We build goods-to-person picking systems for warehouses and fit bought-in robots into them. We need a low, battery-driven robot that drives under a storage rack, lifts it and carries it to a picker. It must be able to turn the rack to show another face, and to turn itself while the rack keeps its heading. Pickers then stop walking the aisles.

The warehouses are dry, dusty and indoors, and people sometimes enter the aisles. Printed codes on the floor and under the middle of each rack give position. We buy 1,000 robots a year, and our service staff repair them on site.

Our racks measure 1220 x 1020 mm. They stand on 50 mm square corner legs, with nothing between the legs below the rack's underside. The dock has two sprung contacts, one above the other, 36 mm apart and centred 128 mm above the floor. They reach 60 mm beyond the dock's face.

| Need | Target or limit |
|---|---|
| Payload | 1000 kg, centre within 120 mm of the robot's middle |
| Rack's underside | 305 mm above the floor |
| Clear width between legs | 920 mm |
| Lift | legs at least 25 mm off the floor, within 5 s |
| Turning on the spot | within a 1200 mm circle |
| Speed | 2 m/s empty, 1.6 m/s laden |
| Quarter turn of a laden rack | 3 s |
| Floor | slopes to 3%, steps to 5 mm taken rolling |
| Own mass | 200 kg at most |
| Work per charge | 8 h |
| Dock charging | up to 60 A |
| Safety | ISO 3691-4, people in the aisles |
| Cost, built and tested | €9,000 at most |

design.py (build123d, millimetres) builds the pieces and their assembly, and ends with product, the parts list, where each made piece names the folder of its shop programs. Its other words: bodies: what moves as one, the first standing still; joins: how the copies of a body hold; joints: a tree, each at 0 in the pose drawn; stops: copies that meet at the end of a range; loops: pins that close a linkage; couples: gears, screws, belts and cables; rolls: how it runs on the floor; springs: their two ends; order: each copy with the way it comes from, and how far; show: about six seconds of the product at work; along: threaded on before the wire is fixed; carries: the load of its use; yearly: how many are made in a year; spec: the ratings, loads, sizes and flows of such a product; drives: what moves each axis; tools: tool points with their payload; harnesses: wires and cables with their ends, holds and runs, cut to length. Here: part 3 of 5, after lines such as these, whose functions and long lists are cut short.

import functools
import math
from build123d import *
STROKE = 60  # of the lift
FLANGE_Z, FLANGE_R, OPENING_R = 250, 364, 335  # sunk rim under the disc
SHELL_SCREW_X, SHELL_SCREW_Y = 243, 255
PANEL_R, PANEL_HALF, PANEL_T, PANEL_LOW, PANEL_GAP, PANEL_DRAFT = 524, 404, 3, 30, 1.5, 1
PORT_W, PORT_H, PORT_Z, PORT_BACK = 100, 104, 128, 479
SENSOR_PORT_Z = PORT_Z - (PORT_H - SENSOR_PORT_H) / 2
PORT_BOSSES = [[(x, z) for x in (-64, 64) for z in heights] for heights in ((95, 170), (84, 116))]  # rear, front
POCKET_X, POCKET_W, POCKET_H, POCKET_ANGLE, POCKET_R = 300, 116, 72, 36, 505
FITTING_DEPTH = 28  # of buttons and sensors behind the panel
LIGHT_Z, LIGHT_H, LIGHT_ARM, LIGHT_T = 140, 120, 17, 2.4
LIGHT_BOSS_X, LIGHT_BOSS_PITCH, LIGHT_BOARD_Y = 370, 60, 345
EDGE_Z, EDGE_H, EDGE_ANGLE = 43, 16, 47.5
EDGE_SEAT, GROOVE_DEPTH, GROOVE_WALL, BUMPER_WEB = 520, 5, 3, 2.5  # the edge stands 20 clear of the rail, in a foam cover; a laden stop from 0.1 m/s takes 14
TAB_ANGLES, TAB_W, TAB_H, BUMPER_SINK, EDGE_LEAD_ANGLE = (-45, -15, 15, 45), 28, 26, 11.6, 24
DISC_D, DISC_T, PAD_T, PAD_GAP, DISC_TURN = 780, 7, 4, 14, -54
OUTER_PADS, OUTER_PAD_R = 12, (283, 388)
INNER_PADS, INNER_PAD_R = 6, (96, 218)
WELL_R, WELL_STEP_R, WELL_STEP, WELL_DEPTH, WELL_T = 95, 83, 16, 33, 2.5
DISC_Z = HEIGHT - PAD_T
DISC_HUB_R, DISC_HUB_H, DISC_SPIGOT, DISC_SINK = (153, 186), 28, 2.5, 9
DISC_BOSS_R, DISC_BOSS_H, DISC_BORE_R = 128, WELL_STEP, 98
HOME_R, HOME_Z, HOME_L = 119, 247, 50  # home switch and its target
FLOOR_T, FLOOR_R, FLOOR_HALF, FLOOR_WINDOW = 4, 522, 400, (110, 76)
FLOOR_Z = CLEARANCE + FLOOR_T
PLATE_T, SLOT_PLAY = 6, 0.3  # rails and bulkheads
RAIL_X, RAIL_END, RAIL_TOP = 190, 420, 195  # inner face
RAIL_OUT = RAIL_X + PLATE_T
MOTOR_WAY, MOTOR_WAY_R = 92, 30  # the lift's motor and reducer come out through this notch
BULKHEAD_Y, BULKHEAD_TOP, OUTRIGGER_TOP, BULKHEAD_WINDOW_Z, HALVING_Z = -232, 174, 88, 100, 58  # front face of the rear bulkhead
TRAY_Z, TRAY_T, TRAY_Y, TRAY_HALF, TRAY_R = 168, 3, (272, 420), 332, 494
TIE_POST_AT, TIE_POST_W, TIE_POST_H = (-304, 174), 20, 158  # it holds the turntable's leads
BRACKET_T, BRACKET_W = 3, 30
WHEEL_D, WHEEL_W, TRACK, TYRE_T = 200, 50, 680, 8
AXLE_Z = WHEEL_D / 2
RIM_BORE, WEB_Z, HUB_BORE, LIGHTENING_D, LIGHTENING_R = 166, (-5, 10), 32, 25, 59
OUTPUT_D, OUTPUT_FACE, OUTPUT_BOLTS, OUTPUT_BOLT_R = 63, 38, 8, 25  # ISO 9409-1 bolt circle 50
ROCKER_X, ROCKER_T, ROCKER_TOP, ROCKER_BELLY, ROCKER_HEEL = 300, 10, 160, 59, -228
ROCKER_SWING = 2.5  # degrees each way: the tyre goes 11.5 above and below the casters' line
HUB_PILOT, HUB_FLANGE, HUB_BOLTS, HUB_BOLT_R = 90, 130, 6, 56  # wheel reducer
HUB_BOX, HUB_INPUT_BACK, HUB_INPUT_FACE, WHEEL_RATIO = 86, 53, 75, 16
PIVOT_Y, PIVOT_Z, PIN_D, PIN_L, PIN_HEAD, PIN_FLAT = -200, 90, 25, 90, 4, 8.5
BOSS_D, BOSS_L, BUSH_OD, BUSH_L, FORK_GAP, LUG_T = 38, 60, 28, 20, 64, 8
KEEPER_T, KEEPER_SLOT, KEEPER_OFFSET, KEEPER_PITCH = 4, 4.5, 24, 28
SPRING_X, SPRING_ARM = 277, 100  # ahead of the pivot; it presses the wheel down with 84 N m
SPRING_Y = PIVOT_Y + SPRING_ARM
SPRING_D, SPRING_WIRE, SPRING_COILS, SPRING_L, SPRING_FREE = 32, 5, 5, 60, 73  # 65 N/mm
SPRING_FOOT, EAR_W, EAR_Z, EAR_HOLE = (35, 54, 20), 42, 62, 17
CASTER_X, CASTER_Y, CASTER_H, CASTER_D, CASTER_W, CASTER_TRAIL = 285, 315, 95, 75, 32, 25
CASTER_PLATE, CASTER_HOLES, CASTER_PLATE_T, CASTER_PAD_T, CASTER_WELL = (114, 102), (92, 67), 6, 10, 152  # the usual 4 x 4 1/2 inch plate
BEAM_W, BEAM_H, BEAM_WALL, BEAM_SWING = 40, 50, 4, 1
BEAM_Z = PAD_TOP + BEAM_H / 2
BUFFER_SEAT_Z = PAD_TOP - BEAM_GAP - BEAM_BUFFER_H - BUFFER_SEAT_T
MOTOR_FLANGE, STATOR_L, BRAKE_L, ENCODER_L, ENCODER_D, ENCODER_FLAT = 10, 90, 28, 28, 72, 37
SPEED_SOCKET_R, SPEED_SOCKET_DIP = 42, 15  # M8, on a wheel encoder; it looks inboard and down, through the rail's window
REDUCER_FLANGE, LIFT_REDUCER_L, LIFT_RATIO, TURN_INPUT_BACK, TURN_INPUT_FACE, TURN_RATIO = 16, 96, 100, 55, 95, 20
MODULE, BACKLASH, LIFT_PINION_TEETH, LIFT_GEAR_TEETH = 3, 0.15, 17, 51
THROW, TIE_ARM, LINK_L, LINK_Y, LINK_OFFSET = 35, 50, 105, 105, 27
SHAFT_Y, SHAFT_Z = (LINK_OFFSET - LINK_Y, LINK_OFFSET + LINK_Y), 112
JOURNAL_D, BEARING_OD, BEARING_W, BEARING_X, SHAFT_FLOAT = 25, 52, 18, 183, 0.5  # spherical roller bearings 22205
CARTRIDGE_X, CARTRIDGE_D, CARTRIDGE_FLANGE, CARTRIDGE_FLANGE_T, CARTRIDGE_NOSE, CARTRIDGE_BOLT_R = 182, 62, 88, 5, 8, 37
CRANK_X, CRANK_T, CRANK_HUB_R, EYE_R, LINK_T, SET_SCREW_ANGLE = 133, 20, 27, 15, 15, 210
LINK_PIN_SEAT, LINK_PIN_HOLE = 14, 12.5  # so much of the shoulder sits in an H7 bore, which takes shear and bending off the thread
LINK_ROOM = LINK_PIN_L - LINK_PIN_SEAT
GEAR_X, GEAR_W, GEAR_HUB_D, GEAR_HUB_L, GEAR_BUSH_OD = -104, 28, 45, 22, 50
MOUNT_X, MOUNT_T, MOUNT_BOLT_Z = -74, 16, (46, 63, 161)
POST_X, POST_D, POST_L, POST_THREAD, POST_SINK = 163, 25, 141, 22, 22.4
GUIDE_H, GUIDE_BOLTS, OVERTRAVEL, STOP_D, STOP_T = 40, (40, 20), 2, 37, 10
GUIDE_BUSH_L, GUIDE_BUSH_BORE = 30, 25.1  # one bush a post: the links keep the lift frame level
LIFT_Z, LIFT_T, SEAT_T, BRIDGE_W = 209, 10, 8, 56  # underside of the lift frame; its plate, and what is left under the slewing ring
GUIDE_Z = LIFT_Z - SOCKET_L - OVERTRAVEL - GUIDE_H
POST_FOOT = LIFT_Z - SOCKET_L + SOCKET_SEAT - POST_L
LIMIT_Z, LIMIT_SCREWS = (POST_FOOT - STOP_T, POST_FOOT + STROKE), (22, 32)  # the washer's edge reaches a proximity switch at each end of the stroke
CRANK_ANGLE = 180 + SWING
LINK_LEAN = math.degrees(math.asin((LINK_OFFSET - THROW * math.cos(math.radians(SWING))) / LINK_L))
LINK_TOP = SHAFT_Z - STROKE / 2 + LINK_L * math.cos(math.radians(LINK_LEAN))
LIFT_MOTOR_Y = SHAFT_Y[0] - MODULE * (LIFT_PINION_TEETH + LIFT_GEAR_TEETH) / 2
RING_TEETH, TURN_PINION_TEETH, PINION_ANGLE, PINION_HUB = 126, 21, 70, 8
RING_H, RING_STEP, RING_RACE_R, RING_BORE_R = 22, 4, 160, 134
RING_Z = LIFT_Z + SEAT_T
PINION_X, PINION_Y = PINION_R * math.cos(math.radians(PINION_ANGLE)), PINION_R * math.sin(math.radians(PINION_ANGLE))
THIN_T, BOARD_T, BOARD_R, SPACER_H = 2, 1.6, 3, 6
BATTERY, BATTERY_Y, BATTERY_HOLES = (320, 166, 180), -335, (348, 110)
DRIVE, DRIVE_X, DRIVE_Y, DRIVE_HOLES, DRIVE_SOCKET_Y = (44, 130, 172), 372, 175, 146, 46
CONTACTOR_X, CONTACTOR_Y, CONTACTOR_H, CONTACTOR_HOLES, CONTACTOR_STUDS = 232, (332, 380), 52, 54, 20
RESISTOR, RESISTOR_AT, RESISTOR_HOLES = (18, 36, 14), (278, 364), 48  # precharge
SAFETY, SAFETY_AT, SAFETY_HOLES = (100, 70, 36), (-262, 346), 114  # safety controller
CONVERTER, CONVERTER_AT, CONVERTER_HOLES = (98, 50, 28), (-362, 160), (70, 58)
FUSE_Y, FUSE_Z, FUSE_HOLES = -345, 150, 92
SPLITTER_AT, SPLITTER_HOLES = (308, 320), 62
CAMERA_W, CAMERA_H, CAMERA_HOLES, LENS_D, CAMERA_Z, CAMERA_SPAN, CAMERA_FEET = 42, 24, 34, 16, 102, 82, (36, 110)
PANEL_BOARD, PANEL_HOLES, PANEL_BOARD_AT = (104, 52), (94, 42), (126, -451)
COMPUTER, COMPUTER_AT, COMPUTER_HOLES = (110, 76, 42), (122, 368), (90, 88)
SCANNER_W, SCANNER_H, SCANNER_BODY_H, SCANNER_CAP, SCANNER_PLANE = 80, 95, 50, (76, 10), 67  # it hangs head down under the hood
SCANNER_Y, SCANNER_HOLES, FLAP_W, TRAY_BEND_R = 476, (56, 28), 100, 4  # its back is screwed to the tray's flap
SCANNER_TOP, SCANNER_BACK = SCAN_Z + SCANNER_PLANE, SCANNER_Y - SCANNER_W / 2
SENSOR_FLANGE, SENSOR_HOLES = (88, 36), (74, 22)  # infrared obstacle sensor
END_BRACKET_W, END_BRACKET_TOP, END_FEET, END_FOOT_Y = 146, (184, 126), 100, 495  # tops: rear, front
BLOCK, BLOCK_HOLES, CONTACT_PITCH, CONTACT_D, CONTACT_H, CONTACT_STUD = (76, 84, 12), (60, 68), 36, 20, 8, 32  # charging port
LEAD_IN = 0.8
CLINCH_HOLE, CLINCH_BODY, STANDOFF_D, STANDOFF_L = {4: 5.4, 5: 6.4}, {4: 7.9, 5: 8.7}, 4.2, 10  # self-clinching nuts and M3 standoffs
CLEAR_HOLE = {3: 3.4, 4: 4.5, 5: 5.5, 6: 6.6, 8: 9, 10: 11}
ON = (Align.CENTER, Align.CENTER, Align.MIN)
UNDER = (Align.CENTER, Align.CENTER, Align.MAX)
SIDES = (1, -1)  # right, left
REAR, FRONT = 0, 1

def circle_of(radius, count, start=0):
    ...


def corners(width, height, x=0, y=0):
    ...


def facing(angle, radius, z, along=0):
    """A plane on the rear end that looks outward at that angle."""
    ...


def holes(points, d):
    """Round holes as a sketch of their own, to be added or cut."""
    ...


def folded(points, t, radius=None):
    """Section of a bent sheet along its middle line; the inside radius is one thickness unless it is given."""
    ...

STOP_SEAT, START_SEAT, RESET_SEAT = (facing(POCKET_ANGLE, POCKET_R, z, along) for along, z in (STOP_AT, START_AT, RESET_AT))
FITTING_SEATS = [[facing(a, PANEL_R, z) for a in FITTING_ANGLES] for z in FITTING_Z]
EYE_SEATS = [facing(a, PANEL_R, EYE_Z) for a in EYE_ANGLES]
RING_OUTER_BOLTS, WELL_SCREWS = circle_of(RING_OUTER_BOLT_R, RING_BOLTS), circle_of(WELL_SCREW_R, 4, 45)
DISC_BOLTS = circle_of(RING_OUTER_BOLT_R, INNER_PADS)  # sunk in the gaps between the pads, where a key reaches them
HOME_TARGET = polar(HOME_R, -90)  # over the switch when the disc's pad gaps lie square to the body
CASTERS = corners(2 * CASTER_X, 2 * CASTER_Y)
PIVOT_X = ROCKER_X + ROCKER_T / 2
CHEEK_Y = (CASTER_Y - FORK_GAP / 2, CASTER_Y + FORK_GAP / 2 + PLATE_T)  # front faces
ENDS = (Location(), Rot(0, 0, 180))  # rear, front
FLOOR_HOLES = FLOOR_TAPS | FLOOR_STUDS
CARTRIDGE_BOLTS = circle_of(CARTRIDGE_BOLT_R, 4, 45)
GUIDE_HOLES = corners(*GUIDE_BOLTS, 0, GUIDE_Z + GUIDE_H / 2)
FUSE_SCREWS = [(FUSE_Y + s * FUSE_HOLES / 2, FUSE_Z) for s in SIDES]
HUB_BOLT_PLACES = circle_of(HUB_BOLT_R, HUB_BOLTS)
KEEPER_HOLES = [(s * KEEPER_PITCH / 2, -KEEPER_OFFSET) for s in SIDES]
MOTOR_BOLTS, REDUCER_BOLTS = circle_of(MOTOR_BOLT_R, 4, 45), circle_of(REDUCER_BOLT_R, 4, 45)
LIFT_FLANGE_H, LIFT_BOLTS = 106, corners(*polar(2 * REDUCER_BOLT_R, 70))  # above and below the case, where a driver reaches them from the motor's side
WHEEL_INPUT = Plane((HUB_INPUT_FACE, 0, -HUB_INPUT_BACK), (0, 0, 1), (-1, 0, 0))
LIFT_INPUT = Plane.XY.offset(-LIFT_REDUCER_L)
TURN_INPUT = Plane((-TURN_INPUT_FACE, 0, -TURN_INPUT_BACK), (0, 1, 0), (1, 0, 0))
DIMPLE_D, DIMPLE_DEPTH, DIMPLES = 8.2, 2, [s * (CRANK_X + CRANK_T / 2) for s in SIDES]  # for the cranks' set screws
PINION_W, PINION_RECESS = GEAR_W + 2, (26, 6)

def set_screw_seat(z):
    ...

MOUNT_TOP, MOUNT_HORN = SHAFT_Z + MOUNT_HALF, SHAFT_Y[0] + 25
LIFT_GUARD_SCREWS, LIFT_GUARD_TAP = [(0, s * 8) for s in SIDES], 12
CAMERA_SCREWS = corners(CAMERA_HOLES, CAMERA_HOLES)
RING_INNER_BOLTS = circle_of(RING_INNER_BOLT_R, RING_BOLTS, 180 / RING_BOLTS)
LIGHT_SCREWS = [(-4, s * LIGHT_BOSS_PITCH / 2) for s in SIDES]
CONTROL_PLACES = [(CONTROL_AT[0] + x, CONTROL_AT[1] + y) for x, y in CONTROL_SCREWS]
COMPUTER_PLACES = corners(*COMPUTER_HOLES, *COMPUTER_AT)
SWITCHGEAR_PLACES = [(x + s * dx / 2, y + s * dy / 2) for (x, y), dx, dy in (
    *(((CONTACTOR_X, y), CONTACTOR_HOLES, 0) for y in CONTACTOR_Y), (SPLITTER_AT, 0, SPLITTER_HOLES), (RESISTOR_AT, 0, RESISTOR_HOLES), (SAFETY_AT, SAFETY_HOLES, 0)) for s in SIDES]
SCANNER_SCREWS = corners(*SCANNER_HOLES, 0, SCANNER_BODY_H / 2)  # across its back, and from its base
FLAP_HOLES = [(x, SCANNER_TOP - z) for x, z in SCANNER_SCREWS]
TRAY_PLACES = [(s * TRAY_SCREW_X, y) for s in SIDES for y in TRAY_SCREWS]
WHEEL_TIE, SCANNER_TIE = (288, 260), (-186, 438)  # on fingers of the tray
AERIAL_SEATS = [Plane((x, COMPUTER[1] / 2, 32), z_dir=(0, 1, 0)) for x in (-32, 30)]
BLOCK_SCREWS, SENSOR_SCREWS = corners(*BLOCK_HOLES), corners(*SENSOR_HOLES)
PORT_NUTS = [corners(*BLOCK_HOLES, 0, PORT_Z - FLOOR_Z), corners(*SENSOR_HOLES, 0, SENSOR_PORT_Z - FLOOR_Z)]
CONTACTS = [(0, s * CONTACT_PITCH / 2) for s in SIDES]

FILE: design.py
END_FOOT_HOLES = [(s * END_FEET / 2, PORT_BACK - END_FOOT_Y) for s in SIDES]
END_FOLDS = [[(PORT_BACK - END_FOOT_Y - 9, BRACKET_T / 2), (BRACKET_T / 2, BRACKET_T / 2), (BRACKET_T / 2, top - FLOOR_Z)] for top in END_BRACKET_TOP]


def end_bracket_openings(end):
    with BuildSketch(mode=Mode.PRIVATE) as openings:
        add(holes([(x, z - FLOOR_Z) for x, z in PORT_BOSSES[end]], 4.8))
        with Locations((0, (PORT_Z, SENSOR_PORT_Z)[end] - FLOOR_Z)):
            RectangleRounded(30, (CONTACT_PITCH + 28, 20)[end], 6)
    return openings.sketch


def port_bracket(end):
    """Its outer face, y = 0, closes the back of the panel's port; it stands on z = 0."""
    with BuildPart() as bracket:
        with BuildSketch(Plane.YZ):
            add(folded(END_FOLDS[end], BRACKET_T))
        extrude(amount=END_BRACKET_W / 2, both=True)
        with Locations(*END_FOOT_HOLES):
            Hole(CLEAR_HOLE[5] / 2)
        with BuildSketch(Plane.XZ):
            add(end_bracket_openings(end))
            add(holes(PORT_NUTS[end], CLINCH_HOLE[4]))
        extrude(amount=-BRACKET_T, mode=Mode.SUBTRACT)
    return bracket.part


def make_end_bracket():
    return port_bracket(REAR)


def make_front_bracket():
    return port_bracket(FRONT)


BLOCK_NECK = (28, CONTACT_PITCH + 26, 5)  # it insulates the studs from the bracket


def make_charging_block():
    with BuildPart() as block:
        with BuildSketch():
            RectangleRounded(*BLOCK[:2], 6)
        extrude(amount=BLOCK[2])
        with BuildSketch():
            RectangleRounded(*BLOCK_NECK[:2], 6)
        extrude(amount=-BLOCK_NECK[2])
        for points, d in ((BLOCK_SCREWS, 4), (CONTACTS, 6)):
            with Locations(*points):
                Hole(CLEAR_HOLE[d] / 2)
    return block.part


def make_charging_contact():
    with BuildPart() as contact:
        Cylinder(CONTACT_D / 2, CONTACT_H, align=ON)
        Cylinder(6 / 2, CONTACT_STUD, align=UNDER)
        chamfer(contact.edges().group_by(Axis.Z)[-1] + contact.edges().group_by(Axis.Z)[0], LEAD_IN)
    return contact.part


def make_obstacle_sensor():
    with BuildPart() as sensor:
        with BuildSketch():
            RectangleRounded(*SENSOR_FLANGE, 6)
            add(holes(SENSOR_SCREWS, CLEAR_HOLE[4]), mode=Mode.SUBTRACT)
        extrude(amount=BLOCK[2])
        with BuildSketch():
            RectangleRounded(SENSOR_HOLES[0] - 12, SENSOR_FLANGE[1] - 4, 8)
        extrude(amount=34)
        with Locations((0, 0, 34)), GridLocations(30, 0, 2, 1):  # sender and receiver
            Hole(11, 1.5)
    return sensor.part


def make_fitting(barrel, collar, height):
    """The body of a button, switch, socket or sensor; its collar seats on the panel at z = 0."""
    with BuildPart() as fitting:
        Cylinder(collar / 2, height, align=ON)
        chamfer(fitting.edges().group_by(Axis.Z)[-1], 0.8)
        Cylinder(barrel / 2, FITTING_DEPTH, align=UNDER)
        with Locations((0, 0, height)):
            Hole(0.4 * barrel, 1.5)
    return fitting.part


def make_cap(barrel, height):
    """The button or lens in a fitting's collar."""
    with BuildPart() as cap:
        with Locations((0, 0, height - 1.5)):
            Cylinder(0.4 * barrel, 2.5, align=ON)
        fillet(cap.edges().group_by(Axis.Z)[-1], 0.8)
    return cap.part


def make_mushroom():
    with BuildPart() as head:
        with Locations((0, 0, 18)):
            Cylinder(40 / 2, 15, align=ON)
        fillet(head.edges().group_by(Axis.Z)[-1], 8)
        with Locations((0, 0, 9.5)):
            Cylinder(0.4 * 22, 9, align=ON)
    return head.part


def make_limit_switch():
    """z = 0 lies on the rail; the origin is under its sensing face."""
    with BuildPart() as switch:
        with Locations((15, 0)):
            Box(46, 10, 7, align=ON)
        with Locations(*[(y, 0) for y in LIMIT_SCREWS]):
            Hole(3.2 / 2)
    return switch.part


def make_home_switch():
    with BuildPart() as switch:
        Cylinder(12 / 2, HOME_L, align=UNDER)
        chamfer(switch.edges().filter_by(GeomType.CIRCLE), 0.5)
    return switch.part


# ---------------------------------------------------------------- Standard parts
TIE_MOUNT_W, TIE_MOUNT_H = 19, 4.5


def make_tie_mount():
    """The cable lies along x."""
    with BuildPart() as mount:
        with BuildSketch():
            RectangleRounded(TIE_MOUNT_W, TIE_MOUNT_W, 1.5)
        extrude(amount=1.5)
        Box(9, 7, TIE_MOUNT_H, align=ON)
        with Locations((0, 0, 1.5)):
            Box(5, 7, 1.7, align=ON, mode=Mode.SUBTRACT)
    return mount.part


HEADS = {"ISO4762": {3: (5.5, 3), 4: (7, 4), 5: (8.5, 5), 6: (10, 6), 8: (13, 8), 10: (16, 10)},
         "ISO7380": {4: (7.6, 2.2), 5: (9.5, 2.75), 6: (10.5, 3.3), 8: (14, 4.4)}, "TAPPING": {2.9: (5.5, 2.4), 4.2: (8, 3.5)}}


@functools.cache
def make_screw(standard, d, length):
    with BuildPart() as screw:
        Cylinder(d / 2, length, align=UNDER)
        chamfer(screw.edges().group_by(Axis.Z)[0], d / 10)
        if standard == "ISO10642":
            Cone(d / 2, 1.12 * d, 0.62 * d, align=UNDER)
        elif standard in HEADS:
            across, high = HEADS[standard][d]
            Cylinder(across / 2, high, align=ON)
            fillet(screw.edges().group_by(Axis.Z)[-1], d / 10 if standard == "ISO4762" else 0.2 * across)
        with BuildSketch(screw.faces().sort_by(Axis.Z)[-1]):
            RegularPolygon((0.45 if standard == "ISO4762" else 0.36) * d, 6)
        extrude(amount=-0.4 * d, mode=Mode.SUBTRACT)
    return screw.part


@functools.cache
def make_nut(d, flats, height):
    with BuildPart() as nut:
        with BuildSketch():
            RegularPolygon(flats / 2, 6, major_radius=False)
            Circle(d / 2, mode=Mode.SUBTRACT)
        extrude(amount=height)
    return nut.part


def make_lock_nut(d, flats, height):
    with BuildPart() as nut:
        add(make_nut(d, flats, height))
        with Locations((0, 0, height)):  # the nylon ring's collar
            Cone(0.47 * flats, 0.4 * flats, 0.3 * d, align=ON)
        Hole(d / 2)
    return nut.part


def make_clinch_nut(d):
    with BuildPart() as nut:
        Cylinder(CLINCH_BODY[d] / 2, 2, align=ON)
        Cylinder(CLINCH_HOLE[d] / 2, 0.9, align=UNDER)
        Hole(d / 2)
    return nut.part


def make_stud(d, length):
    """Its head is sunk in the sheet, whose far face is z = 0."""
    with BuildPart() as stud:
        Cylinder(d / 2, length, align=ON)
        chamfer(stud.edges().group_by(Axis.Z)[-1], 0.6)
    return stud.part


def make_edge_guard():
    """It clips over a plate's edge, which lies along x at z = 0."""
    with BuildPart() as guard:
        with BuildSketch(Plane.YZ) as section:
            with Locations((0, 2)):
                Rectangle(PLATE_T + 3, 10, align=(Align.CENTER, Align.MAX))
            fillet(section.vertices().group_by(Axis.Y)[-1], 3)
            Rectangle(PLATE_T, 10, align=(Align.CENTER, Align.MAX), mode=Mode.SUBTRACT)
        extrude(amount=15, both=True)
    return guard.part


# ---------------------------------------------------------------- Places
def at(origin, z, x=None):
    return Location(Plane(origin, x_dir=x, z_dir=z))


def slab(side, x, t):
    """For a piece drawn in y and z that reaches from x to x + t on that side."""
    return at((x if side > 0 else -x - t, 0, 0), (1, 0, 0), (0, 1, 0))


def across(y):
    """For a piece drawn in x and z that reaches back from y."""
    return at((0, y, 0), (0, -1, 0), (1, 0, 0))


def spots(places, points, z=0, flipped=False):
    return [place * Pos(x, y, z) * Rot(180 * flipped, 0, 0) for place in places for x, y in points]


def on_floor(what, z):
    return spots([Location()], FLOOR_HOLES[what][1], FLOOR_Z + z)


def both_ends(places):
    return [end * (p.location if isinstance(p, Plane) else p) for end in ENDS for p in places]


def meshing(toward, wheel_angle, wheel_teeth, pinion_teeth):
    """The angle of a pinion's tooth, where the pinion lies that way from its wheel."""
    return toward + 180 - (wheel_angle - toward) * wheel_teeth / pinion_teeth + 180 / pinion_teeth


CENTRE, FLIP, TERMINAL_T = [(0, 0)], Rot(180, 0, 0), 1.2
AXLES = [at((s * ROCKER_X, 0, AXLE_Z), (s, 0, 0), (0, 1, 0)) for s in SIDES]
WHEELS = spots(AXLES, CENTRE, TRACK / 2 - ROCKER_X)
WHEEL_MOTORS = [at((s * (ROCKER_X - HUB_INPUT_BACK), HUB_INPUT_FACE, AXLE_Z), (0, -1, 0), (1, 0, 0)) for s in SIDES]
WHEEL_ENCODERS = [motor * Pos(0, 0, -STATOR_L - BRAKE_L) * Rot(0, 0, turn) for motor, turn in zip(WHEEL_MOTORS, (0, 180 - 2 * SPEED_SOCKET_DIP))]
PIVOTS = [at((s * PIVOT_X, PIVOT_Y, PIVOT_Z), (s, 0, 0), (0, 0, s)) for s in SIDES] + [at((0, CASTER_Y, BEAM_Z), (0, 1, 0), (-1, 0, 0))]
PINS = [p * Pos(0, 0, FORK_GAP / 2 + t) for p, t in zip(PIVOTS, (LUG_T, LUG_T, PLATE_T))]
PIVOT_BUSHES = [p * turn * Pos(0, 0, BOSS_L / 2) for p in PIVOTS for turn in (Location(), FLIP)]

CASTER_AXLES = [at((x, y - CASTER_TRAIL, CASTER_D / 2), (1, 0, 0)) for x, y in CASTERS]
SPRING_FEET = [Pos(s * SPRING_X, SPRING_Y, FLOOR_Z) for s in SIDES]
SPRING_PINS = spots(SPRING_FEET, CENTRE, SPRING_FOOT[2])
EARS = [Pos(s * SPRING_X, SPRING_Y, EAR_Z) * turn for s, turn in zip(SIDES, ENDS)]
SPRING_SEATS, SPRING_CAPS = spots(EARS, CENTRE, ROCKER_T), spots(EARS, CENTRE, ROCKER_T + SPRING_L)
BUFFER_SEATS = [Pos(s * (RAIL_X + PLATE_T / 2), CASTER_Y, BUFFER_SEAT_Z) for s in SIDES]

SHAFTS = [slab(1, 0, 0) * Pos(y, SHAFT_Z) * Rot(0, 0, CRANK_ANGLE) for y in SHAFT_Y]  # rear, front
CRANKS = [slab(s, CRANK_X, CRANK_T) * Pos(y, SHAFT_Z) * Rot(0, 0, CRANK_ANGLE) for y in SHAFT_Y for s in SIDES]
CRANK_PINS = [tuple((p * Pos(THROW, 0)).position)[1:] for p in SHAFTS]
TIE_PINS = [tuple((p * Pos(0, TIE_ARM)).position)[1:] for p in SHAFTS]
TOP_PINS = [(-LINK_Y, LINK_TOP), (LINK_Y, LINK_TOP)]
LINK_PLAY = (LINK_ROOM - LINK_T) / 2
LINKS = [slab(s, CRANK_X + CRANK_T + LINK_PLAY, LINK_T) * Pos(*pin) * Rot(0, 0, LINK_LEAN) for pin in CRANK_PINS for s in SIDES]
TIE_RODS = [slab(s, CRANK_X - LINK_PLAY - LINK_T, LINK_T) * Pos(*TIE_PINS[0]) for s in SIDES]
LINK_BUSHES = [p * Rot(0, 0, 90) for p in spots(LINKS, [(0, 0), (0, LINK_L)])] + spots(TIE_RODS, [(0, 0), (2 * LINK_Y, 0)])  # joints off the loaded side
CRANK_FACES = [at((s * (CRANK_X + CRANK_T), *pin), (s, 0, 0), (0, 1, 0)) for pin in CRANK_PINS for s in SIDES]
LIFT_LUGS = [at((s * CRANK_X, *pin), (s, 0, 0), (0, s, 0)) for pin in TOP_PINS for s in SIDES]
LINK_NUTS = [lug * FLIP for lug in LIFT_LUGS] + [at((s * (CRANK_X + CRANK_T), *pin), (s, 0, 0)) for pin in TIE_PINS for s in SIDES]  # of the links, of the tie rods
LINK_PINS = spots(LINK_NUTS, CENTRE, LINK_PIN_SEAT - CRANK_T, True)
CARTRIDGES = [at((s * RAIL_OUT, y, SHAFT_Z), (s, 0, 0), (0, 1, 0)) for y in SHAFT_Y for s in SIDES]
BEARINGS = spots(CARTRIDGES, CENTRE, BEARING_X - RAIL_OUT)
GEAR = SHAFTS[0] * Pos(0, 0, GEAR_X)
SET_SCREW_L = 12
SET_SCREWS = [crank * set_screw_seat(CRANK_T / 2).location * Pos(0, 0, SET_SCREW_L - DIMPLE_DEPTH) for crank in CRANKS]
LIFT_REDUCER = at((MOUNT_X + MOUNT_T, LIFT_MOTOR_Y, SHAFT_Z), (-1, 0, 0), (0, -1, 0))
LIFT_OUTPUT = LIFT_REDUCER * Rot(0, 0, 180 - meshing(180, CRANK_ANGLE, LIFT_GEAR_TEETH, LIFT_PINION_TEETH))
LIFT_GUARD = Pos(MOUNT_X + MOUNT_T / 2, LIFT_MOTOR_Y, MOUNT_TOP)
LIFT_SHOULDER = MOUNT_X + MOUNT_T - GEAR_X - (GEAR_W + PINION_W) / 2
GUIDES = [turn * Pos(POST_X, 0, GUIDE_Z) for turn in ENDS]
GUIDE_BUSHES = spots(GUIDES, CENTRE, GUIDE_H - GUIDE_BUSH_L)
GUIDE_SCREWS = [at((s * RAIL_OUT, y, z), (s, 0, 0)) for s in SIDES for y, z in GUIDE_HOLES]
POSTS, POST_FEET = ([Pos(s * POST_X, 0, z) for s in SIDES] for z in (LIFT_Z, POST_FOOT))
LIMITS = [at((-RAIL_X, 0, z), (1, 0, 0), (0, 1, 0)) for z in LIMIT_Z]

TURN_REDUCER = Pos(PINION_X, PINION_Y, LIFT_Z)
TURN_OUTPUT = TURN_REDUCER * Rot(0, 0, meshing(PINION_ANGLE, DISC_TURN, RING_TEETH, TURN_PINION_TEETH))
TURN_TIP = SEAT_T + RING_STEP + RING_H - PINION_RECESS[1]
PINION_ENDS = [LIFT_OUTPUT * Pos(0, 0, LIFT_SHOULDER + PINION_W), TURN_OUTPUT * Pos(0, 0, TURN_TIP)]
BRAKE_MOTORS = [LIFT_REDUCER * LIFT_INPUT.location, TURN_REDUCER * TURN_INPUT.location]  # lift, turntable
DISC = Pos(0, 0, DISC_Z) * Rot(0, 0, DISC_TURN)

CAMERAS = [Pos(0, 0, LIFT_Z), Pos(0, 0, CAMERA_Z) * FLIP]  # up, down
CAMERA_SEATS = [p * Pos(0, 0, t) for p, t in zip(CAMERAS, (LIFT_T, THIN_T))]
PACK = Pos(0, BATTERY_Y, FLOOR_Z + THIN_T)
DRIVES = [Pos(s * DRIVE_X, DRIVE_Y, FLOOR_Z) * turn for s, turn in zip(SIDES, ENDS)]
FUSES = at((RAIL_OUT, FUSE_Y, FUSE_Z), (1, 0, 0), (0, 1, 0))
SUPPLY = at((-RAIL_OUT, *CONVERTER_AT), (-1, 0, 0), (0, 1, 0))
TRAY_TOP = Pos(0, 0, TRAY_Z + TRAY_T)
NAVIGATOR = TRAY_TOP * Pos(*COMPUTER_AT)
CONTACTORS = [TRAY_TOP * Pos(CONTACTOR_X, y) * Rot(0, 0, -90) for y in CONTACTOR_Y]
STUDS = spots(CONTACTORS, [(s * CONTACTOR_STUDS / 2, 0) for s in SIDES], CONTACTOR_H)  # from the rear
BRANCH_FUSES, PRECHARGE, SAFETY_UNIT = (TRAY_TOP * Pos(*place) for place in (SPLITTER_AT, RESISTOR_AT, SAFETY_AT))
TIE_POST = at((*TIE_POST_AT, FLOOR_Z), (1, -1, 0), (1, 1, 0))
PORTS = [end * facing(0, PORT_BACK, z).location for end, z in zip(ENDS, (PORT_Z, SENSOR_PORT_Z))]
PORT_SCREWS = spots(PORTS[:1], BLOCK_SCREWS) + spots(PORTS[1:], SENSOR_SCREWS)
PORT_BRACKETS = both_ends([Pos(0, -PORT_BACK, FLOOR_Z)])
SCANNER = Pos(0, SCANNER_Y, SCANNER_TOP) * Rot(0, 180, 0)
CORNERS = [end * Pos(0, 0, LIGHT_Z) * Rot(0, turn, 0) for end in ENDS for turn in (0, 180)]
LIGHT_BOARDS = [p * Pos(LIGHT_BOSS_X - LIGHT_SCREWS[0][0], 0) * across(BOARD_T - LIGHT_BOARD_Y) for p in CORNERS]
STOPS, STARTS, RESETS, EYES = (both_ends(seats) for seats in ([STOP_SEAT], [START_SEAT], [RESET_SEAT], EYE_SEATS))
FITTINGS = [end * seat.location for end, seats in zip(ENDS, FITTING_SEATS) for seat in seats]
BEHIND_FLAT, BEHIND_CURVE = Pos(0, 0, -PANEL_T) * FLIP, Pos(0, 0, -PANEL_T - 0.23) * FLIP
BUMPER_SCREWS = both_ends([facing(a, EDGE_SEAT - 0.2, EDGE_Z) for a in TAB_ANGLES])
FLOOR_NUTS = on_floor("drive", 4) + on_floor("end bracket", BRACKET_T)
STANDOFFS = spots([TRAY_TOP], CONTROL_PLACES, -TRAY_T) + on_floor("panel board", -FLOOR_T)
SHELL_SEATS = spots(ENDS, [(SHELL_SCREW_X, s * SHELL_SCREW_Y) for s in SIDES], FLANGE_Z)
EDGE_GUARDS = [(k, at((SIDES[k - 1] * (RAIL_X + PLATE_T / 2), y, z), out, along)) for k, y, z, out, along in (  # where looms cross a rail's edge
    (1, 232, 48, (0, 0, 1), (0, 1, 0)), (1, LIFT_MOTOR_Y + MOTOR_WAY / 2, 165, (0, -1, 0), (0, 0, 1)), (2, PINION_Y, RAIL_TOP - 28, (0, 0, 1), (0, 1, 0)), (2, 66, 143, (0, 0, 1), (0, 1, 0)))]
PANEL_SCREWS = [end * at((x, BRACKET_T - PORT_BACK, z), (0, 1, 0)) for end, bosses in zip(ENDS, PORT_BOSSES) for x, z in bosses]
PANELS, BRACKETS, CRANK_COPIES = ("End panel-1", "Front panel-1"), ("End bracket-1", "Front bracket-1"), ["Crank-1", "Left crank-1", "Crank-2", "Left crank-2"]


def floor_seat(x, y, along=0):
    return Pos(x, y, FLOOR_Z) * Rot(0, 0, along)


def cheek_seat(x, z, along=90):
    return across(CHEEK_Y[0] - PLATE_T) * Pos(x, z) * Rot(0, 0, along)


def encoder_seat(motor):
    return motor * at((3, ENCODER_FLAT, -STATOR_L - BRAKE_L - ENCODER_L / 2), (0, 1, 0), (0, 0, 1))


TIE_MOUNTS = {  # the copy that each sticks to, and where
    **{name: ("Floor plate-1", floor_seat(*seat)) for name, seat in {
        "floor 1": (-125, -434), "floor 2": (-35, -434), "floor 3": (45, -434), "foot": (-18, 80), "centre 1": (-90, 160, 90), "centre 2": (-90, 230, 90),
        "speed 1": (70, 207), "speed 2": (-40, 195), "speed 3": (-130, 232, 100)}.items()},
    **{name: ("Beam cheek-1", cheek_seat(*seat)) for name, seat in {"riser": (-90, 154), "speed riser": (-124, 154), "bus 1": (-28, 156), "bus 2": (20, 40, 0), "bus 3": (130, 40, 0)}.items()},
    "right bracket": ("Shell bracket-1", at((RAIL_OUT + BRACKET_T, SHELL_SCREW_Y, 214), (1, 0, 0), (0, 1, 0))),
    "bracket": ("Shell bracket-4", at((-RAIL_OUT - BRACKET_T, SHELL_SCREW_Y, 200), (-1, 0, 0), (0, 1, 0))), "left rail": ("Rail-2", at((-RAIL_OUT, 160, 168), (-1, 0, 0), (0, 1, 0))),
    **{name: (f"Shell bracket-{k}", at((s * (RAIL_OUT + BRACKET_T), -SHELL_SCREW_Y, 188), (s, 0, 0), (0, 1, 0))) for k, (name, s) in enumerate(zip(("fuse bracket", "rear bracket"), SIDES), 2)},
    "left bus": ("Rail-2", at((-RAIL_OUT, 233, 151), (-1, 0, 0), (0, 0, 1))),
    "head": ("Lift plate-1", Pos(-18, 80, LIFT_Z) * FLIP), "home tie": ("Lift plate-1", Pos(-18, -50, LIFT_Z) * FLIP * Rot(0, 0, 90)),
    "turn motor": ("Servo encoder-2", encoder_seat(BRAKE_MOTORS[1])),
    **{f"wheel motor {k}": (f"Wheel encoder-{k}", encoder_seat(motor)) for k, motor in enumerate(WHEEL_MOTORS, 1)},
    **{f"finger {k}": ("Tray-1", TRAY_TOP * Pos(s * WHEEL_TIE[0], WHEEL_TIE[1]) * Rot(0, 0, -27 * s)) for k, s in enumerate(SIDES, 1)},
    **{name: ("Tray-1", TRAY_TOP * Pos(*seat)) for name, seat in {
        "tray": (20, 303), "coils 1": (60, 306), "coils 2": (160, 306), "supply 1": (200, 298), "supply 2": (70, 283), "supply 3": (-45, 283), "supply 4": (-160, 283), "supply 5": (-290, 298)}.items()},
    "scanner": ("Tray-1", TRAY_TOP * Pos(*SCANNER_TIE) * Rot(0, 0, 20)),
}
for k, end in enumerate(ENDS, 1):
    TIE_MOUNTS.update({f"panel {k} floor {c}": ("Floor plate-1", end * floor_seat(x, PANEL_BOARD_AT[1] - 4)) for c, x in enumerate((-110, 10), 1)})
    TIE_MOUNTS.update({f"panel {k} pocket {c}": (PANELS[k - 1], end * facing(POCKET_ANGLE, POCKET_R - PANEL_T, 115, along).location * FLIP) for c, along in enumerate((55, -5, -55), 1)})
    TIE_MOUNTS.update({f"panel {k} wall {c}": (PANELS[k - 1], end * facing(angle, PANEL_R - PANEL_T - 0.09, z).location * FLIP) for c, (angle, z) in enumerate(((-39, 140), (-26, 115)), 1)})

SCREWS = {  # standard, thread, length, places; socket caps are 12.9, the other machine screws 10.9, all set with thread locker
    "Keeper screw": ("ISO4762", 6, 10, spots(PINS, KEEPER_HOLES, KEEPER_T)),
    "Caster screw": ("ISO4762", 8, 16, spots([Pos(*c) for c in CASTERS], corners(*CASTER_HOLES), CASTER_H - CASTER_PLATE_T, True)),
    "Wheel reducer screw": ("ISO4762", 8, 20, spots(AXLES, HUB_BOLT_PLACES, ROCKER_T)),
    "Wheel screw": ("ISO4762", 6, 20, spots(WHEELS, circle_of(OUTPUT_BOLT_R, OUTPUT_BOLTS), WEB_Z[1])),
    "Servo screw": ("ISO4762", 6, 20, spots(WHEEL_MOTORS + BRAKE_MOTORS, MOTOR_BOLTS, -MOTOR_FLANGE, True)),
    "Lift reducer screw": ("ISO4762", 6, 30, spots([LIFT_REDUCER], LIFT_BOLTS, -REDUCER_FLANGE, True)),  # from the motor's side, so that the gear can stay on
    "Mount screw": ("ISO4762", 8, 25, spots([across(BULKHEAD_Y)], [(MOUNT_X + MOUNT_T / 2, z) for z in MOUNT_BOLT_Z], PLATE_T)),
    "Lift guard screw": ("ISO7380", 5, 10, spots([LIFT_GUARD], LIFT_GUARD_SCREWS, THIN_T)),
    "Pinion screw": ("ISO7380", 6, 12, spots(PINION_ENDS, CENTRE, THIN_T)),  # the keys carry the torque
    "Cartridge screw": ("ISO7380", 6, 12, spots(CARTRIDGES, CARTRIDGE_BOLTS, CARTRIDGE_FLANGE_T)),
    "Set screw": ("ISO4026", 8, SET_SCREW_L, SET_SCREWS),
    "Guide screw": ("ISO7380", 8, 25, GUIDE_SCREWS),
    "Post screw": ("ISO10642", 10, 30, spots(POSTS, CENTRE, SEAT_T)),
    "Stop screw": ("ISO4762", 10, 25, spots(POST_FEET, CENTRE, -STOP_T, True)),
    "Turn reducer screw": ("ISO7380", 6, 20, spots([TURN_REDUCER], REDUCER_BOLTS, SEAT_T)),
    "Ring screw": ("ISO4762", 8, 20, spots([Pos(0, 0, RING_Z)], RING_INNER_BOLTS, RING_H - 10)),
    "Disc screw": ("ISO4762", 8, 35, spots([DISC], DISC_BOLTS, -DISC_SINK)),
    "Home target screw": ("ISO4762", 6, 10, spots([DISC], [HOME_TARGET], -DISC_BOSS_H, True)),
    "Well screw": ("ISO7380", 4, 10, spots([DISC], WELL_SCREWS, -WELL_STEP - WELL_T, True)),
    "Limit switch screw": ("ISO4762", 3, 12, spots(LIMITS, [(y, 0) for y in LIMIT_SCREWS], 7)),
    "Up camera screw": ("ISO4762", 3, 25, spots(CAMERA_SEATS[:1], CAMERA_SCREWS, SPACER_H + BOARD_T)),
    "Down camera screw": ("ISO4762", 3, 16, spots(CAMERA_SEATS[1:], CAMERA_SCREWS, SPACER_H + BOARD_T)),
    "Bridge screw": ("ISO7380", 4, 6, on_floor("camera bridge", THIN_T)),
    "Contactor screw": ("ISO4762", 4, 10, spots([TRAY_TOP], SWITCHGEAR_PLACES, 4)),
    "Converter screw": ("ISO4762", 4, 10, spots([SUPPLY], corners(*CONVERTER_HOLES), 4)),
    "Fuse block screw": ("ISO4762", 5, 10, [at((RAIL_OUT + 4, y, z), (1, 0, 0)) for y, z in FUSE_SCREWS]),
    "Tray screw": ("ISO7380", 5, 10, spots([TRAY_TOP], TRAY_PLACES)),
    "Board screw": ("ISO4762", 3, 6, spots(STANDOFFS, CENTRE, STANDOFF_L + BOARD_T)),
    "Computer screw": ("ISO4762", 4, 10, spots([TRAY_TOP], COMPUTER_PLACES, 4)),
    "Scanner screw": ("ISO4762", 5, 12, spots([across(SCANNER_BACK)], FLAP_HOLES, TRAY_T)),
    "Port screw": ("ISO7380", 4, 18, spots(PORT_SCREWS, CENTRE, BLOCK[2])),
    "Panel screw": ("TAPPING", 4.2, 16, PANEL_SCREWS),
    "Light board screw": ("TAPPING", 2.9, 9.5, spots(LIGHT_BOARDS, LIGHT_SCREWS, 0, True)),
    "Bumper screw": ("ISO10642", 5, 16, BUMPER_SCREWS),
    "Shell screw": ("ISO7380", 5, 10, spots(SHELL_SEATS, CENTRE, 1)),
}


def each(places, piece):
    return [place * piece for place in places]


def screws(name):
    *size, places = SCREWS[name]
    return each(places, make_screw(*size))


# ---------------------------------------------------------------- Pieces list, bodies and order
def n(name, first=1, last=None):
    """Copies first to last of a piece."""
    return [f"{name}-{k}" for k in range(first, (last or first) + 1)]


def batch(name, size, k):
    """The k-th batch of copies, counted from 1."""
    return n(name, size * (k - 1) + 1, size * k)


def copy_of(k, *names):
    return [f"{name}-{k}" for name in names]


def every(name):
    return n(name, 1, len(SCREWS[name][-1]))


def mounts_on(*hosts):
    return [f"Tie mount-{k}" for k, (host, _) in enumerate(TIE_MOUNTS.values(), 1) if host in hosts]


def way(place):
    return [round(v, 5) for v in place.z_axis.direction]


def thread(d, points, z0, z1, male=False, pitch=None):
    pitch = pitch or {3: 0.5, 4: 0.7, 5: 0.8, 6: 1, 8: 1.25, 10: 1.5, 12: 1.75}[d]
    return [{"male": male, "d": d, "pitch": pitch, "from": [x, y, z0], "to": [x, y, z1]} for x, y in points]


def input_threads(face):
    return [{**t, **{end: list(face.from_local_coords(tuple(t[end]))) for end in ("from", "to")}} for t in thread(6, MOTOR_BOLTS, 0, 13)]


def bought(name, material, finish, grams, threads=None, **more):
    return {"bought": name, "material": material, "finish": finish, "grams": grams, **({"threads": threads} if threads else {}), **more}


def fitting(piece, name, barrel, material, finish, grams, cap=None, cap_grams=0.5):
    """A unit for a round panel hole: its body, its nut, and its button or lens."""
    parts = {piece: bought(name, material, finish, grams, thread(barrel, CENTRE, 0, -14, True, 1)), f"{piece} nut": bought(name, "brass", "nickel", 4, thread(barrel, CENTRE, 0, 4, False, 1))}
    return {**parts, **({f"{piece} cap": bought(name, "PC", cap, cap_grams)} if cap else {})}


STEEL, FRAME_PAINT, SILVER = "structural steel S355", "#3c4046 paint", "#d4d5d4 paint"
MADE = {  # material and finish: pieces
    ("ABS", SILVER): ["Shell"], ("PC-ABS", "#17191b plastic"): ["End panel", "Front panel"], ("PC", "#c3cbdc plastic"): ["Corner lens"], ("ABS", "black plastic"): ["Camera well"],
    ("foam", "#cdcfcf plastic"): ["Bumper cover"],
    ("aluminium A356", "#77797b paint"): ["Disc"],  # the foundry heat-treats it to T6 before it is milled
    ("rubber NBR", "#686a6b plastic"): ["Outer pad"], ("rubber NBR", "#868887 plastic"): ["Inner pad"], ("TPU", "#8a2f1f plastic"): ["Tyre"],
    (STEEL, FRAME_PAINT): ["Floor plate", "Rail", "Bulkhead", "Beam cheek", "Sill", "Pivot lug", "Bumper tab", "Rocker", "Caster pad", "Pivot boss", "Caster beam", "Lift plate", "Lift lug", "Lift rib", "Post socket",
                           "Spring foot", "Rocker ear", "Rocker doubler", "Buffer seat", "Guide pad", "Mount pad", "Tray tab", "Tie post"],
    ("mild steel S235", FRAME_PAINT): ["Shell bracket", "Gear guard"], (STEEL, "zinc steel"): ["Crank", "Left crank", "Lift link", "Tie rod", "Keeper", "Stop washer", "Spring cap"],
    ("mild steel S235", "zinc steel"): ["Battery tray", "Camera bridge", "Lift guard"], ("spring steel", "blackened steel"): ["Rocker spring"], ("mild steel S235", "black paint"): ["End bracket", "Front bracket"],
    ("alloy steel 42CrMo4", "blackened steel"): ["Pivot pin", "Crank pin", "Lift gear", "Cross shaft"], ("case-hardening steel 16MnCr5", "blackened steel"): ["Lift pinion", "Turn pinion"],
    ("steel C45", "blackened steel"): ["Bearing cartridge"], ("hardened shaft steel", "chrome"): ["Guide post"], ("aluminium 6061-T6", "aluminium"): ["Wheel hub", "Lift mount", "Guide block"],
    ("aluminium 5052-H32", "aluminium"): ["Tray"], ("acetal (POM)", "black plastic"): ["Charging block"], ("copper", "silver"): ["Charging contact"], ("copper", "nickel"): ["Bus bar"],
    ("aluminium 6063-T6", "aluminium"): ["Shaft spacer", "Long gear spacer", "Short gear spacer", "Bumper rail"],
    ("FR4", "green plastic"): ["Control board", "Panel board"], ("FR4", "white plastic"): ["Light board", "Ring light board"],
}
LINED = "mild steel strip with sintered bronze and PTFE lining"
CASTER = "twin-wheel swivel castor for guided vehicles, 75 x 32 polyurethane, plate 114 x 102, 500 kg"
WHEEL_SERVO = "servo motor 48 V 750 W, 80 flange, 2.39 N m at 3000 rpm, 3600 rpm at most, with 24 V spring brake of 4 N m for emergency stops, and encoder with a second, safety-rated 24 V quadrature output"
BRAKE_SERVO = "servo motor 48 V 750 W, 80 flange, 2.39 N m at 3000 rpm, 3600 rpm at most, with 24 V spring brake and absolute encoder"
WHEEL_GEARBOX = "right-angle planetary wheel reducer 16:1, flange output, 100 N m, 8 kN radial"
LIFT_GEARBOX = "helical planetary reducer 100:1, flange 90 x 106, 160 N m (260 peak), taper roller output bearings for 7 kN radial"
TURN_GEARBOX = "right-angle planetary reducer 20:1, 90 flange, 90 N m"
SLEWING_RING = "sealed four-point ball slewing bearing 268 x 384 x 26, 126 outer teeth of module 3"
SHAFT_BEARING = "shielded spherical roller bearing 22205, 25 x 52 x 18, greased for life"
PIECES = {
    **{name: {"folder": name.lower().replace(" ", "_"), "material": material, "finish": finish} for (material, finish), names in MADE.items() for name in names},
    **{name: {"bought": f"{standard} {'' if standard == 'TAPPING' else 'M'}{d}x{length}"} for name, (standard, d, length, _) in SCREWS.items()},
    "Pivot bush": bought("flanged composite bush 25 x 28 x 21.5, flange 35", LINED, "tin-plated steel", 24),
    "Gear bush": bought("flanged composite bush 45 x 50 x 16, flange 58", LINED, "tin-plated steel", 58),
    "Guide bush": bought("wrapped composite bush 25 x 28 x 30 with grease pockets", "mild steel strip with sintered bronze and acetal lining", "tin-plated steel", 25),
    "Link bush": bought("wrapped composite bush 16 x 18 x 15", LINED, "tin-plated steel", 6),
    "Bearing inner ring": bought(SHAFT_BEARING, "steel", "bright steel", 75), "Bearing outer ring": bought(SHAFT_BEARING, "steel", "bright steel", 115),
    "Link pin": bought("shoulder screw 16 x 30, M12, ISO 7379, 12.9", "steel", "blackened steel", 98, thread(12, CENTRE, 0, -18, True)),
    "Pin shim": bought("shim ring DIN 988, 16 x 22 x 1", "steel", "bright steel", 1.4),
    "Pinion washer": bought("washer DIN 522, 6.4 x 25 x 2", "steel", "zinc steel", 7),
    "Spring pin": bought("shoulder screw 12 x 90, M10, ISO 7379, 12.9", "steel", "blackened steel", 104, thread(10, CENTRE, 0, -16, True)),
    "Buffer": bought("polyurethane rubber buffer ring 32 x 12.5 x 8, 90 Shore A", "rubber", "#8a2f1f plastic", 8),
    "Beam buffer": bought("polyurethane rubber buffer 40 x 12, 90 Shore A, on a steel base with an M8 stud", "rubber", "#8a2f1f plastic", 30, thread(8, CENTRE, 0, -8, True)),
    "Caster plate": bought(CASTER, "steel", "zinc steel", 520), "Caster fork": bought(CASTER, "steel", "zinc steel", 490), "Caster wheel": bought(CASTER, "polyurethane", "#8a2f1f plastic", 600),
    "Wheel motor": bought(WHEEL_SERVO, "aluminium", "black paint", 1700), "Wheel rotor": bought(WHEEL_SERVO, "steel", "bright steel", 720),
    "Wheel brake": bought(WHEEL_SERVO, "steel", "aluminium", 700), "Wheel encoder": bought(WHEEL_SERVO, "PA6", "#2c2e30 plastic", 120),
    "Servo motor": bought(BRAKE_SERVO, "aluminium", "black paint", 1700), "Servo rotor": bought(BRAKE_SERVO, "steel", "bright steel", 720),
    "Servo brake": bought(BRAKE_SERVO, "steel", "aluminium", 600), "Servo encoder": bought(BRAKE_SERVO, "PA6", "#2c2e30 plastic", 120),
    "Wheel reducer": bought(WHEEL_GEARBOX, "steel", "aluminium", 4300, thread(8, HUB_BOLT_PLACES, 0, -10) + input_threads(WHEEL_INPUT)),
    "Wheel reducer input": bought(WHEEL_GEARBOX, "steel", "bright steel", 230),
    "Wheel flange": bought(WHEEL_GEARBOX, "steel", "bright steel", 1270, thread(6, circle_of(OUTPUT_BOLT_R, OUTPUT_BOLTS), OUTPUT_FACE, OUTPUT_FACE - 12)),
    "Lift reducer": bought(LIFT_GEARBOX, "steel", "aluminium", 2900, input_threads(LIFT_INPUT)),
    "Lift reducer input": bought(LIFT_GEARBOX, "steel", "bright steel", 200),
    "Lift reducer shaft": bought(LIFT_GEARBOX, "steel", "bright steel", 560, thread(6, CENTRE, LIFT_SHOULDER + PINION_W - 0.5, LIFT_SHOULDER + PINION_W - 16.5)),
    "Turn reducer": bought(TURN_GEARBOX, "steel", "aluminium", 3500, thread(6, REDUCER_BOLTS, 0, -14) + input_threads(TURN_INPUT)),
    "Turn reducer input": bought(TURN_GEARBOX, "steel", "bright steel", 290),
    "Turn reducer shaft": bought(TURN_GEARBOX, "steel", "bright steel", 470, thread(6, CENTRE, TURN_TIP - 0.5, TURN_TIP - 16.5)),
    "Slewing inner ring": bought(SLEWING_RING, "steel", "bright steel", 3900),
    "Slewing gear ring": bought(SLEWING_RING, "steel", "bright steel", 5200, thread(8, RING_OUTER_BOLTS, RING_STEP + RING_H, RING_STEP)),
    "Camera window": bought("toughened glass disc 112 x 2", "glass", "clear", 49),
    "Contact edge": bought("hollow safety contact edge 16 x 25, 880 long, switching after 2 with 15 of overtravel, 24 V, 8k2 end resistor", "rubber EPDM", "#303234 plastic", 230),
    "Battery": bought("lithium-ion battery pack 50.4 V 40 Ah with protection board, thermistors, CAN, a 5 A fused auxiliary output, and two charge ports of 60 and 20 A, "
                      "each with its own fuse and a switch that stays open until it senses a charger", "steel", "#27507c paint", 13000),
    "Servo drive": bought("two-channel servo drive 48 V, 2 x 20 A (60 A peak), CANopen, two-channel safe torque off, brake outputs on their own supply, braking resistor", "aluminium", "black paint", 950),
    "Contactor": bought("sealed DC contactor 100 A with mirror contact, coil 24 V 4 W", "PA6", "black plastic", 190, thread(5, [(s * CONTACTOR_STUDS / 2, 0) for s in SIDES], CONTACTOR_H, CONTACTOR_H + 10, True)),
    "Precharge resistor": bought("aluminium-housed wirewound resistor 47 ohm 25 W with leads", "aluminium", "aluminium", 28),
    "Safety controller": bought("programmable safety controller 24 V 6 W, PL e, with two encoder inputs for safe speed and direction, inputs for stop buttons, two 8k2 edges, a scanner, lift switches, "
                                "reset and mirror contacts, three pairs of field-select outputs and five timed safe outputs of 2 A", "PA6", "#e0b400 plastic", 300),
    "Converter": bought("sealed DC-DC converter, 18 to 75 V in (100 V surge), 24 V 6.3 A out, common negative, with input filter, overvoltage shutdown and screw terminals", "aluminium", "black paint", 300),
    "Main fuse block": bought("two-pole terminal block 80 V with a 40 A main fuse", "PA6", "grey plastic", 130),
    "Branch fuse block": bought("two-pole distribution block 80 V with two slow 20 A fuses, screw terminals", "PA6", "grey plastic", 110),
    "Computer": bought("fanless navigation computer 24 V 12 W with dual-band Wi-Fi, CAN and USB", "aluminium", "#34373a paint", 480,
                       [{"male": True, "d": 6.35, "pitch": 0.706, "from": list(seat.origin), "to": list(seat.offset(7).origin)} for seat in AERIAL_SEATS]),
    "Aerial": bought("Wi-Fi stub aerial 2.4 and 5 GHz, SMA", "ABS", "black plastic", 6, thread(6.35, CENTRE, 0, 8, False, 0.706)),
    "Laser scanner": bought("safety laser scanner 80 x 80 x 95, 24 V 6 W, protective range 5 m, eight fields chosen by three pairs of inputs, two OSSD outputs and a warning output", "aluminium", "black paint", 800,
                            [{"male": False, "d": 5, "pitch": 0.8, "from": [x, -SCANNER_W / 2, z], "to": [x, 10 - SCANNER_W / 2, z]} for x, z in SCANNER_SCREWS]),
    "Obstacle sensor": bought("infrared obstacle sensor 24 V 1 W, range 2 m", "PC", "black plastic", 150),
    "Camera": bought("USB code-reading camera 5 V 1.5 W with M12 lens", "aluminium", "black paint", 70, thread(3, CAMERA_SCREWS, 0, -8)),
    "Limit switch": bought("flat inductive proximity sensor 24 V, range 3 mm", "PBT", "#d9a514 plastic", 12),
    "Home switch": bought("inductive proximity sensor M12 x 1, 24 V, range 4 mm", "brass", "nickel", 25, thread(12, CENTRE, 0, -50, True, 1)),
    "Home switch nut": bought("sensor lock nut M12 x 1", "brass", "nickel", 4, thread(12, CENTRE, 0, 4, False, 1)),
    "Tie mount": bought("adhesive cable tie mount 19 x 19", "PA6", "white plastic", 0.8),
    "Spacer": bought("nylon spacer sleeve 3.2 x 6 x 6", "PA6", "white plastic", 0.15),
    "Edge guard": bought("clip-on edge guard with steel core for 6 mm plate, cut 30 long", "PVC", "black plastic", 2),
    "Shell washer": bought("large washer ISO7093 M5, 15 x 1", "steel", "zinc steel", 1.2),
    **{name: {"bought": size} for name, size in {
        "Stud nut": "ISO4032 M5", "Contact nut": "ISO4032 M6", "Floor nut": "ISO7040 M5", "Battery nut": "ISO7040 M6", "Floor stud": "STUD M5x16", "Battery stud": "STUD M6x20", "Stop pin": "ISO2338 16x40",
        "Link nut": "ISO4032 M12", "Pin clip": "DIN6799 12", "Standoff": "STANDOFF M3x10", "Tray nut": "CLINCH M4", "Port nut": "CLINCH M4", "Shell nut": "CLINCH M5"}.items()},
    **fitting("Stop button", "emergency stop button 22 mm, short body, 40 mm head, twist release, 2 NC", 22, "PA6", "black plastic", 24, "#b3261e plastic", 9),
    **fitting("Start button", "push button 22 mm, momentary, 5 A, lit blue 24 V", 22, "stainless steel 304", "stainless steel", 28, "#2438ff plastic"),
    **fitting("Reset button", "push button 16 mm, momentary, 3 A", 16, "stainless steel 304", "stainless steel", 14, "grey plastic"),
    **fitting("Infrared eye", "diffuse infrared sensor M12 x 1, 24 V, with bezel", 12, "brass", "nickel", 14, "black plastic"),
    **fitting("Main switch", "latching push switch 22 mm, 5 A", 22, "stainless steel 304", "stainless steel", 32, "stainless steel"),
    **fitting("Charge socket", "two-pole panel socket 22 mm, 60 V 20 A, with cover", 22, "brass", "nickel", 36),
    **fitting("Mode switch", "latching push switch 22 mm, 3 A", 22, "PA6", "black plastic", 16, "black plastic"),
    **fitting("Sounder", "panel sounder 22 mm, 24 V 0.5 W", 22, "PA6", "black plastic", 16),
}
PIECES["Charging contact"]["threads"] = thread(6, CENTRE, -CONTACT_STUD, -14, True)

SIDE_NAMES = ("right", "left")
CASTER_NAMES = ("front right", "rear right", "front left", "rear left")
CASTER_CARRIERS = ("caster beam", "right rocker", "caster beam", "left rocker")
LINK_NAMES = ("rear right link", "rear left link", "front right link", "front left link")


def caster_mount(k):
    return copy_of(k, "Caster pad", "Caster plate") + batch("Caster screw", 4, k)


def boss(k):
    return n("Pivot boss", k) + batch("Pivot bush", 2, k)

BODIES = {
    "frame": [],
    "caster beam": n("Caster beam") + boss(3) + caster_mount(1) + caster_mount(3),
    "lift frame": [*copy_of(1, "Lift plate", "Gear guard", "Turn reducer", "Slewing inner ring", "Camera", "Ring light board", "Home switch"), *copy_of(2, "Servo motor", "Servo brake", "Servo encoder"),
                   *n("Lift lug", 1, 4), *n("Lift rib", 1, 2), *n("Link pin", 1, 4), *n("Link nut", 1, 4), *n("Spacer", 1, 4), *mounts_on("Lift plate-1", "Servo encoder-2"), *batch("Servo screw", 4, 4), *(c for name in ("Post socket", "Guide post", "Stop washer", "Home switch nut") for c in n(name, 1, 2)),
                   *(c for name in ("Post screw", "Stop screw", "Turn reducer screw", "Ring screw", "Up camera screw") for c in every(name))],
    "turntable": [*copy_of(1, "Disc", "Slewing gear ring", "Camera well", "Camera window", "Home target screw"), *every("Disc screw"), *every("Well screw"), *n("Outer pad", 1, OUTER_PADS), *n("Inner pad", 1, INNER_PADS)],
    "lift pinion": copy_of(1, "Lift pinion", "Lift reducer shaft", "Pinion washer", "Pinion screw"), "lift rotor": ["Servo rotor-1", "Lift reducer input-1"],
    "turn pinion": ["Turn pinion-1", "Turn reducer shaft-1", "Pinion washer-2", "Pinion screw-2"], "turn rotor": ["Servo rotor-2", "Turn reducer input-1"],
    **{name: [*n("Cross shaft", k), *copy_of(k, "Crank", "Left crank"), *batch("Link pin", 2, k + 2), *batch("Link nut", 2, k + 2),
              *(c for piece in ("Set screw", "Crank pin", "Pin shim", "Pin clip", "Bearing inner ring") for c in batch(piece, 2, k))]
       for k, name in enumerate(("rear shaft", "front shaft"), 1)},
    **{name: n("Lift link", k) + batch("Link bush", 2, k) for k, name in enumerate(LINK_NAMES, 1)},
}
BODIES["rear shaft"] += copy_of(1, "Lift gear", "Stop pin", "Long gear spacer", "Short gear spacer")
BODIES["front shaft"] += ["Shaft spacer-1"]


def hinge(name, on, place, **more):
    return {"name": name, "type": "hinge", "on": on, "moves": name, "at": list(place.position), "axis": way(place), **more}


JOINTS = [
    {"name": "lift", "type": "slide", "on": "frame", "moves": "lift frame", "at": [POST_X, 0, GUIDE_Z + GUIDE_H / 2], "axis": [0, 0, 1], "range": [0, STROKE]},  # the stop pin meets the lift mount 1 beyond
    hinge("turntable", "lift frame", Pos(0, 0, RING_Z + RING_H / 2)), hinge("turn pinion", "lift frame", TURN_REDUCER), hinge("turn rotor", "lift frame", BRAKE_MOTORS[1]),
    hinge("rear shaft", "frame", SHAFTS[0]), hinge("front shaft", "frame", SHAFTS[1]), hinge("lift pinion", "frame", LIFT_REDUCER), hinge("lift rotor", "frame", BRAKE_MOTORS[0]),
    *[hinge(name, name.split()[0] + " shaft", place) for name, place in zip(LINK_NAMES, LINKS)],
    hinge("caster beam", "frame", PIVOTS[2], range=[-BEAM_SWING, BEAM_SWING], holds_by="load"),  # beam and rockers follow an uneven floor
]
LOOPS = [{"between": [name, "lift frame"], "at": list(pin.position), "axis": [1, 0, 0]} for name, pin in zip(LINK_NAMES, spots(LINKS, [(0, LINK_L)]))]
COUPLES = [
    {"follows": "lift pinion", "drive": "rear shaft", "ratio": LIFT_GEAR_TEETH / LIFT_PINION_TEETH, "between": ["Lift pinion-1", "Lift gear-1"]},
    {"follows": "lift rotor", "drive": "lift pinion", "ratio": LIFT_RATIO, "between": ["Lift reducer input-1", "Lift reducer shaft-1"], "unit": True},
    {"follows": "turn pinion", "drive": "turntable", "ratio": -RING_TEETH / TURN_PINION_TEETH, "between": ["Turn pinion-1", "Slewing gear ring-1"]},
    {"follows": "turn rotor", "drive": "turn pinion", "ratio": TURN_RATIO, "between": ["Turn reducer input-1", "Turn reducer shaft-1"], "unit": True},
]
STOPS_MET = [{"joint": "caster beam", "at": s * BEAM_SWING, "between": ["Caster beam-1", f"Beam buffer-{k}"]} for k, s in enumerate(SIDES, 1)]
for k, side in enumerate(SIDE_NAMES, 1):
    BODIES[f"{side} rocker"] = [*copy_of(k, "Rocker", "Rocker doubler", "Rocker ear", "Wheel reducer", "Wheel motor", "Wheel brake", "Wheel encoder"), *boss(k), *caster_mount(2 * k), *mounts_on(f"Wheel encoder-{k}"),
                                *batch("Wheel reducer screw", HUB_BOLTS, k), *batch("Servo screw", 4, k)]
    BODIES[f"{side} wheel"] = copy_of(k, "Wheel hub", "Tyre", "Wheel flange") + batch("Wheel screw", OUTPUT_BOLTS, k)
    BODIES[f"{side} rotor"] = copy_of(k, "Wheel rotor", "Wheel reducer input")
    BODIES[f"{side} tie rod"] = n("Tie rod", k) + batch("Link bush", 2, k + 4)
    JOINTS += [hinge(f"{side} rocker", "frame", PIVOTS[k - 1], axis=[1, 0, 0], range=[-ROCKER_SWING, ROCKER_SWING], holds_by="load"),
               hinge(f"{side} wheel", f"{side} rocker", WHEELS[k - 1], axis=[-1, 0, 0]), hinge(f"{side} rotor", f"{side} rocker", WHEEL_MOTORS[k - 1]), hinge(f"{side} tie rod", "rear shaft", TIE_RODS[k - 1])]
    LOOPS.append({"between": [f"{side} tie rod", "front shaft"], "at": list((LINK_PINS[5 + k] * Pos(0, 0, LINK_PIN_SEAT)).position), "axis": [1, 0, 0]})
    COUPLES.append({"follows": f"{side} rotor", "drive": f"{side} wheel", "ratio": WHEEL_RATIO, "between": copy_of(k, "Wheel reducer input", "Wheel flange"), "unit": True})
    STOPS_MET += [{"joint": f"{side} rocker", "at": angle, "between": copy_of(k, "Rocker ear", stop)} for angle, stop in ((-ROCKER_SWING, "Buffer"), (ROCKER_SWING, "Spring cap"))]
for k, (name, carrier) in enumerate(zip(CASTER_NAMES, CASTER_CARRIERS), 1):
    BODIES[f"{name} swivel"], BODIES[f"{name} caster"] = n("Caster fork", k), n("Caster wheel", k)
    JOINTS += [hinge(f"{name} swivel", carrier, Pos(*CASTERS[k - 1], CASTER_H - 12)), hinge(f"{name} caster", f"{name} swivel", CASTER_AXLES[k - 1])]


def joined(first, others, how):
    return [[other, first, how] for other in others]


CLINCHED_IN_FLOOR = [*n("Battery stud", 1, 4), *n("Floor stud", 1, 8), *n("Standoff", 6, 13)]
CLINCHED_IN_TRAY = n("Standoff", 1, len(CONTROL_PLACES)) + n("Tray nut", 1, len(COMPUTER_PLACES + SWITCHGEAR_PLACES))
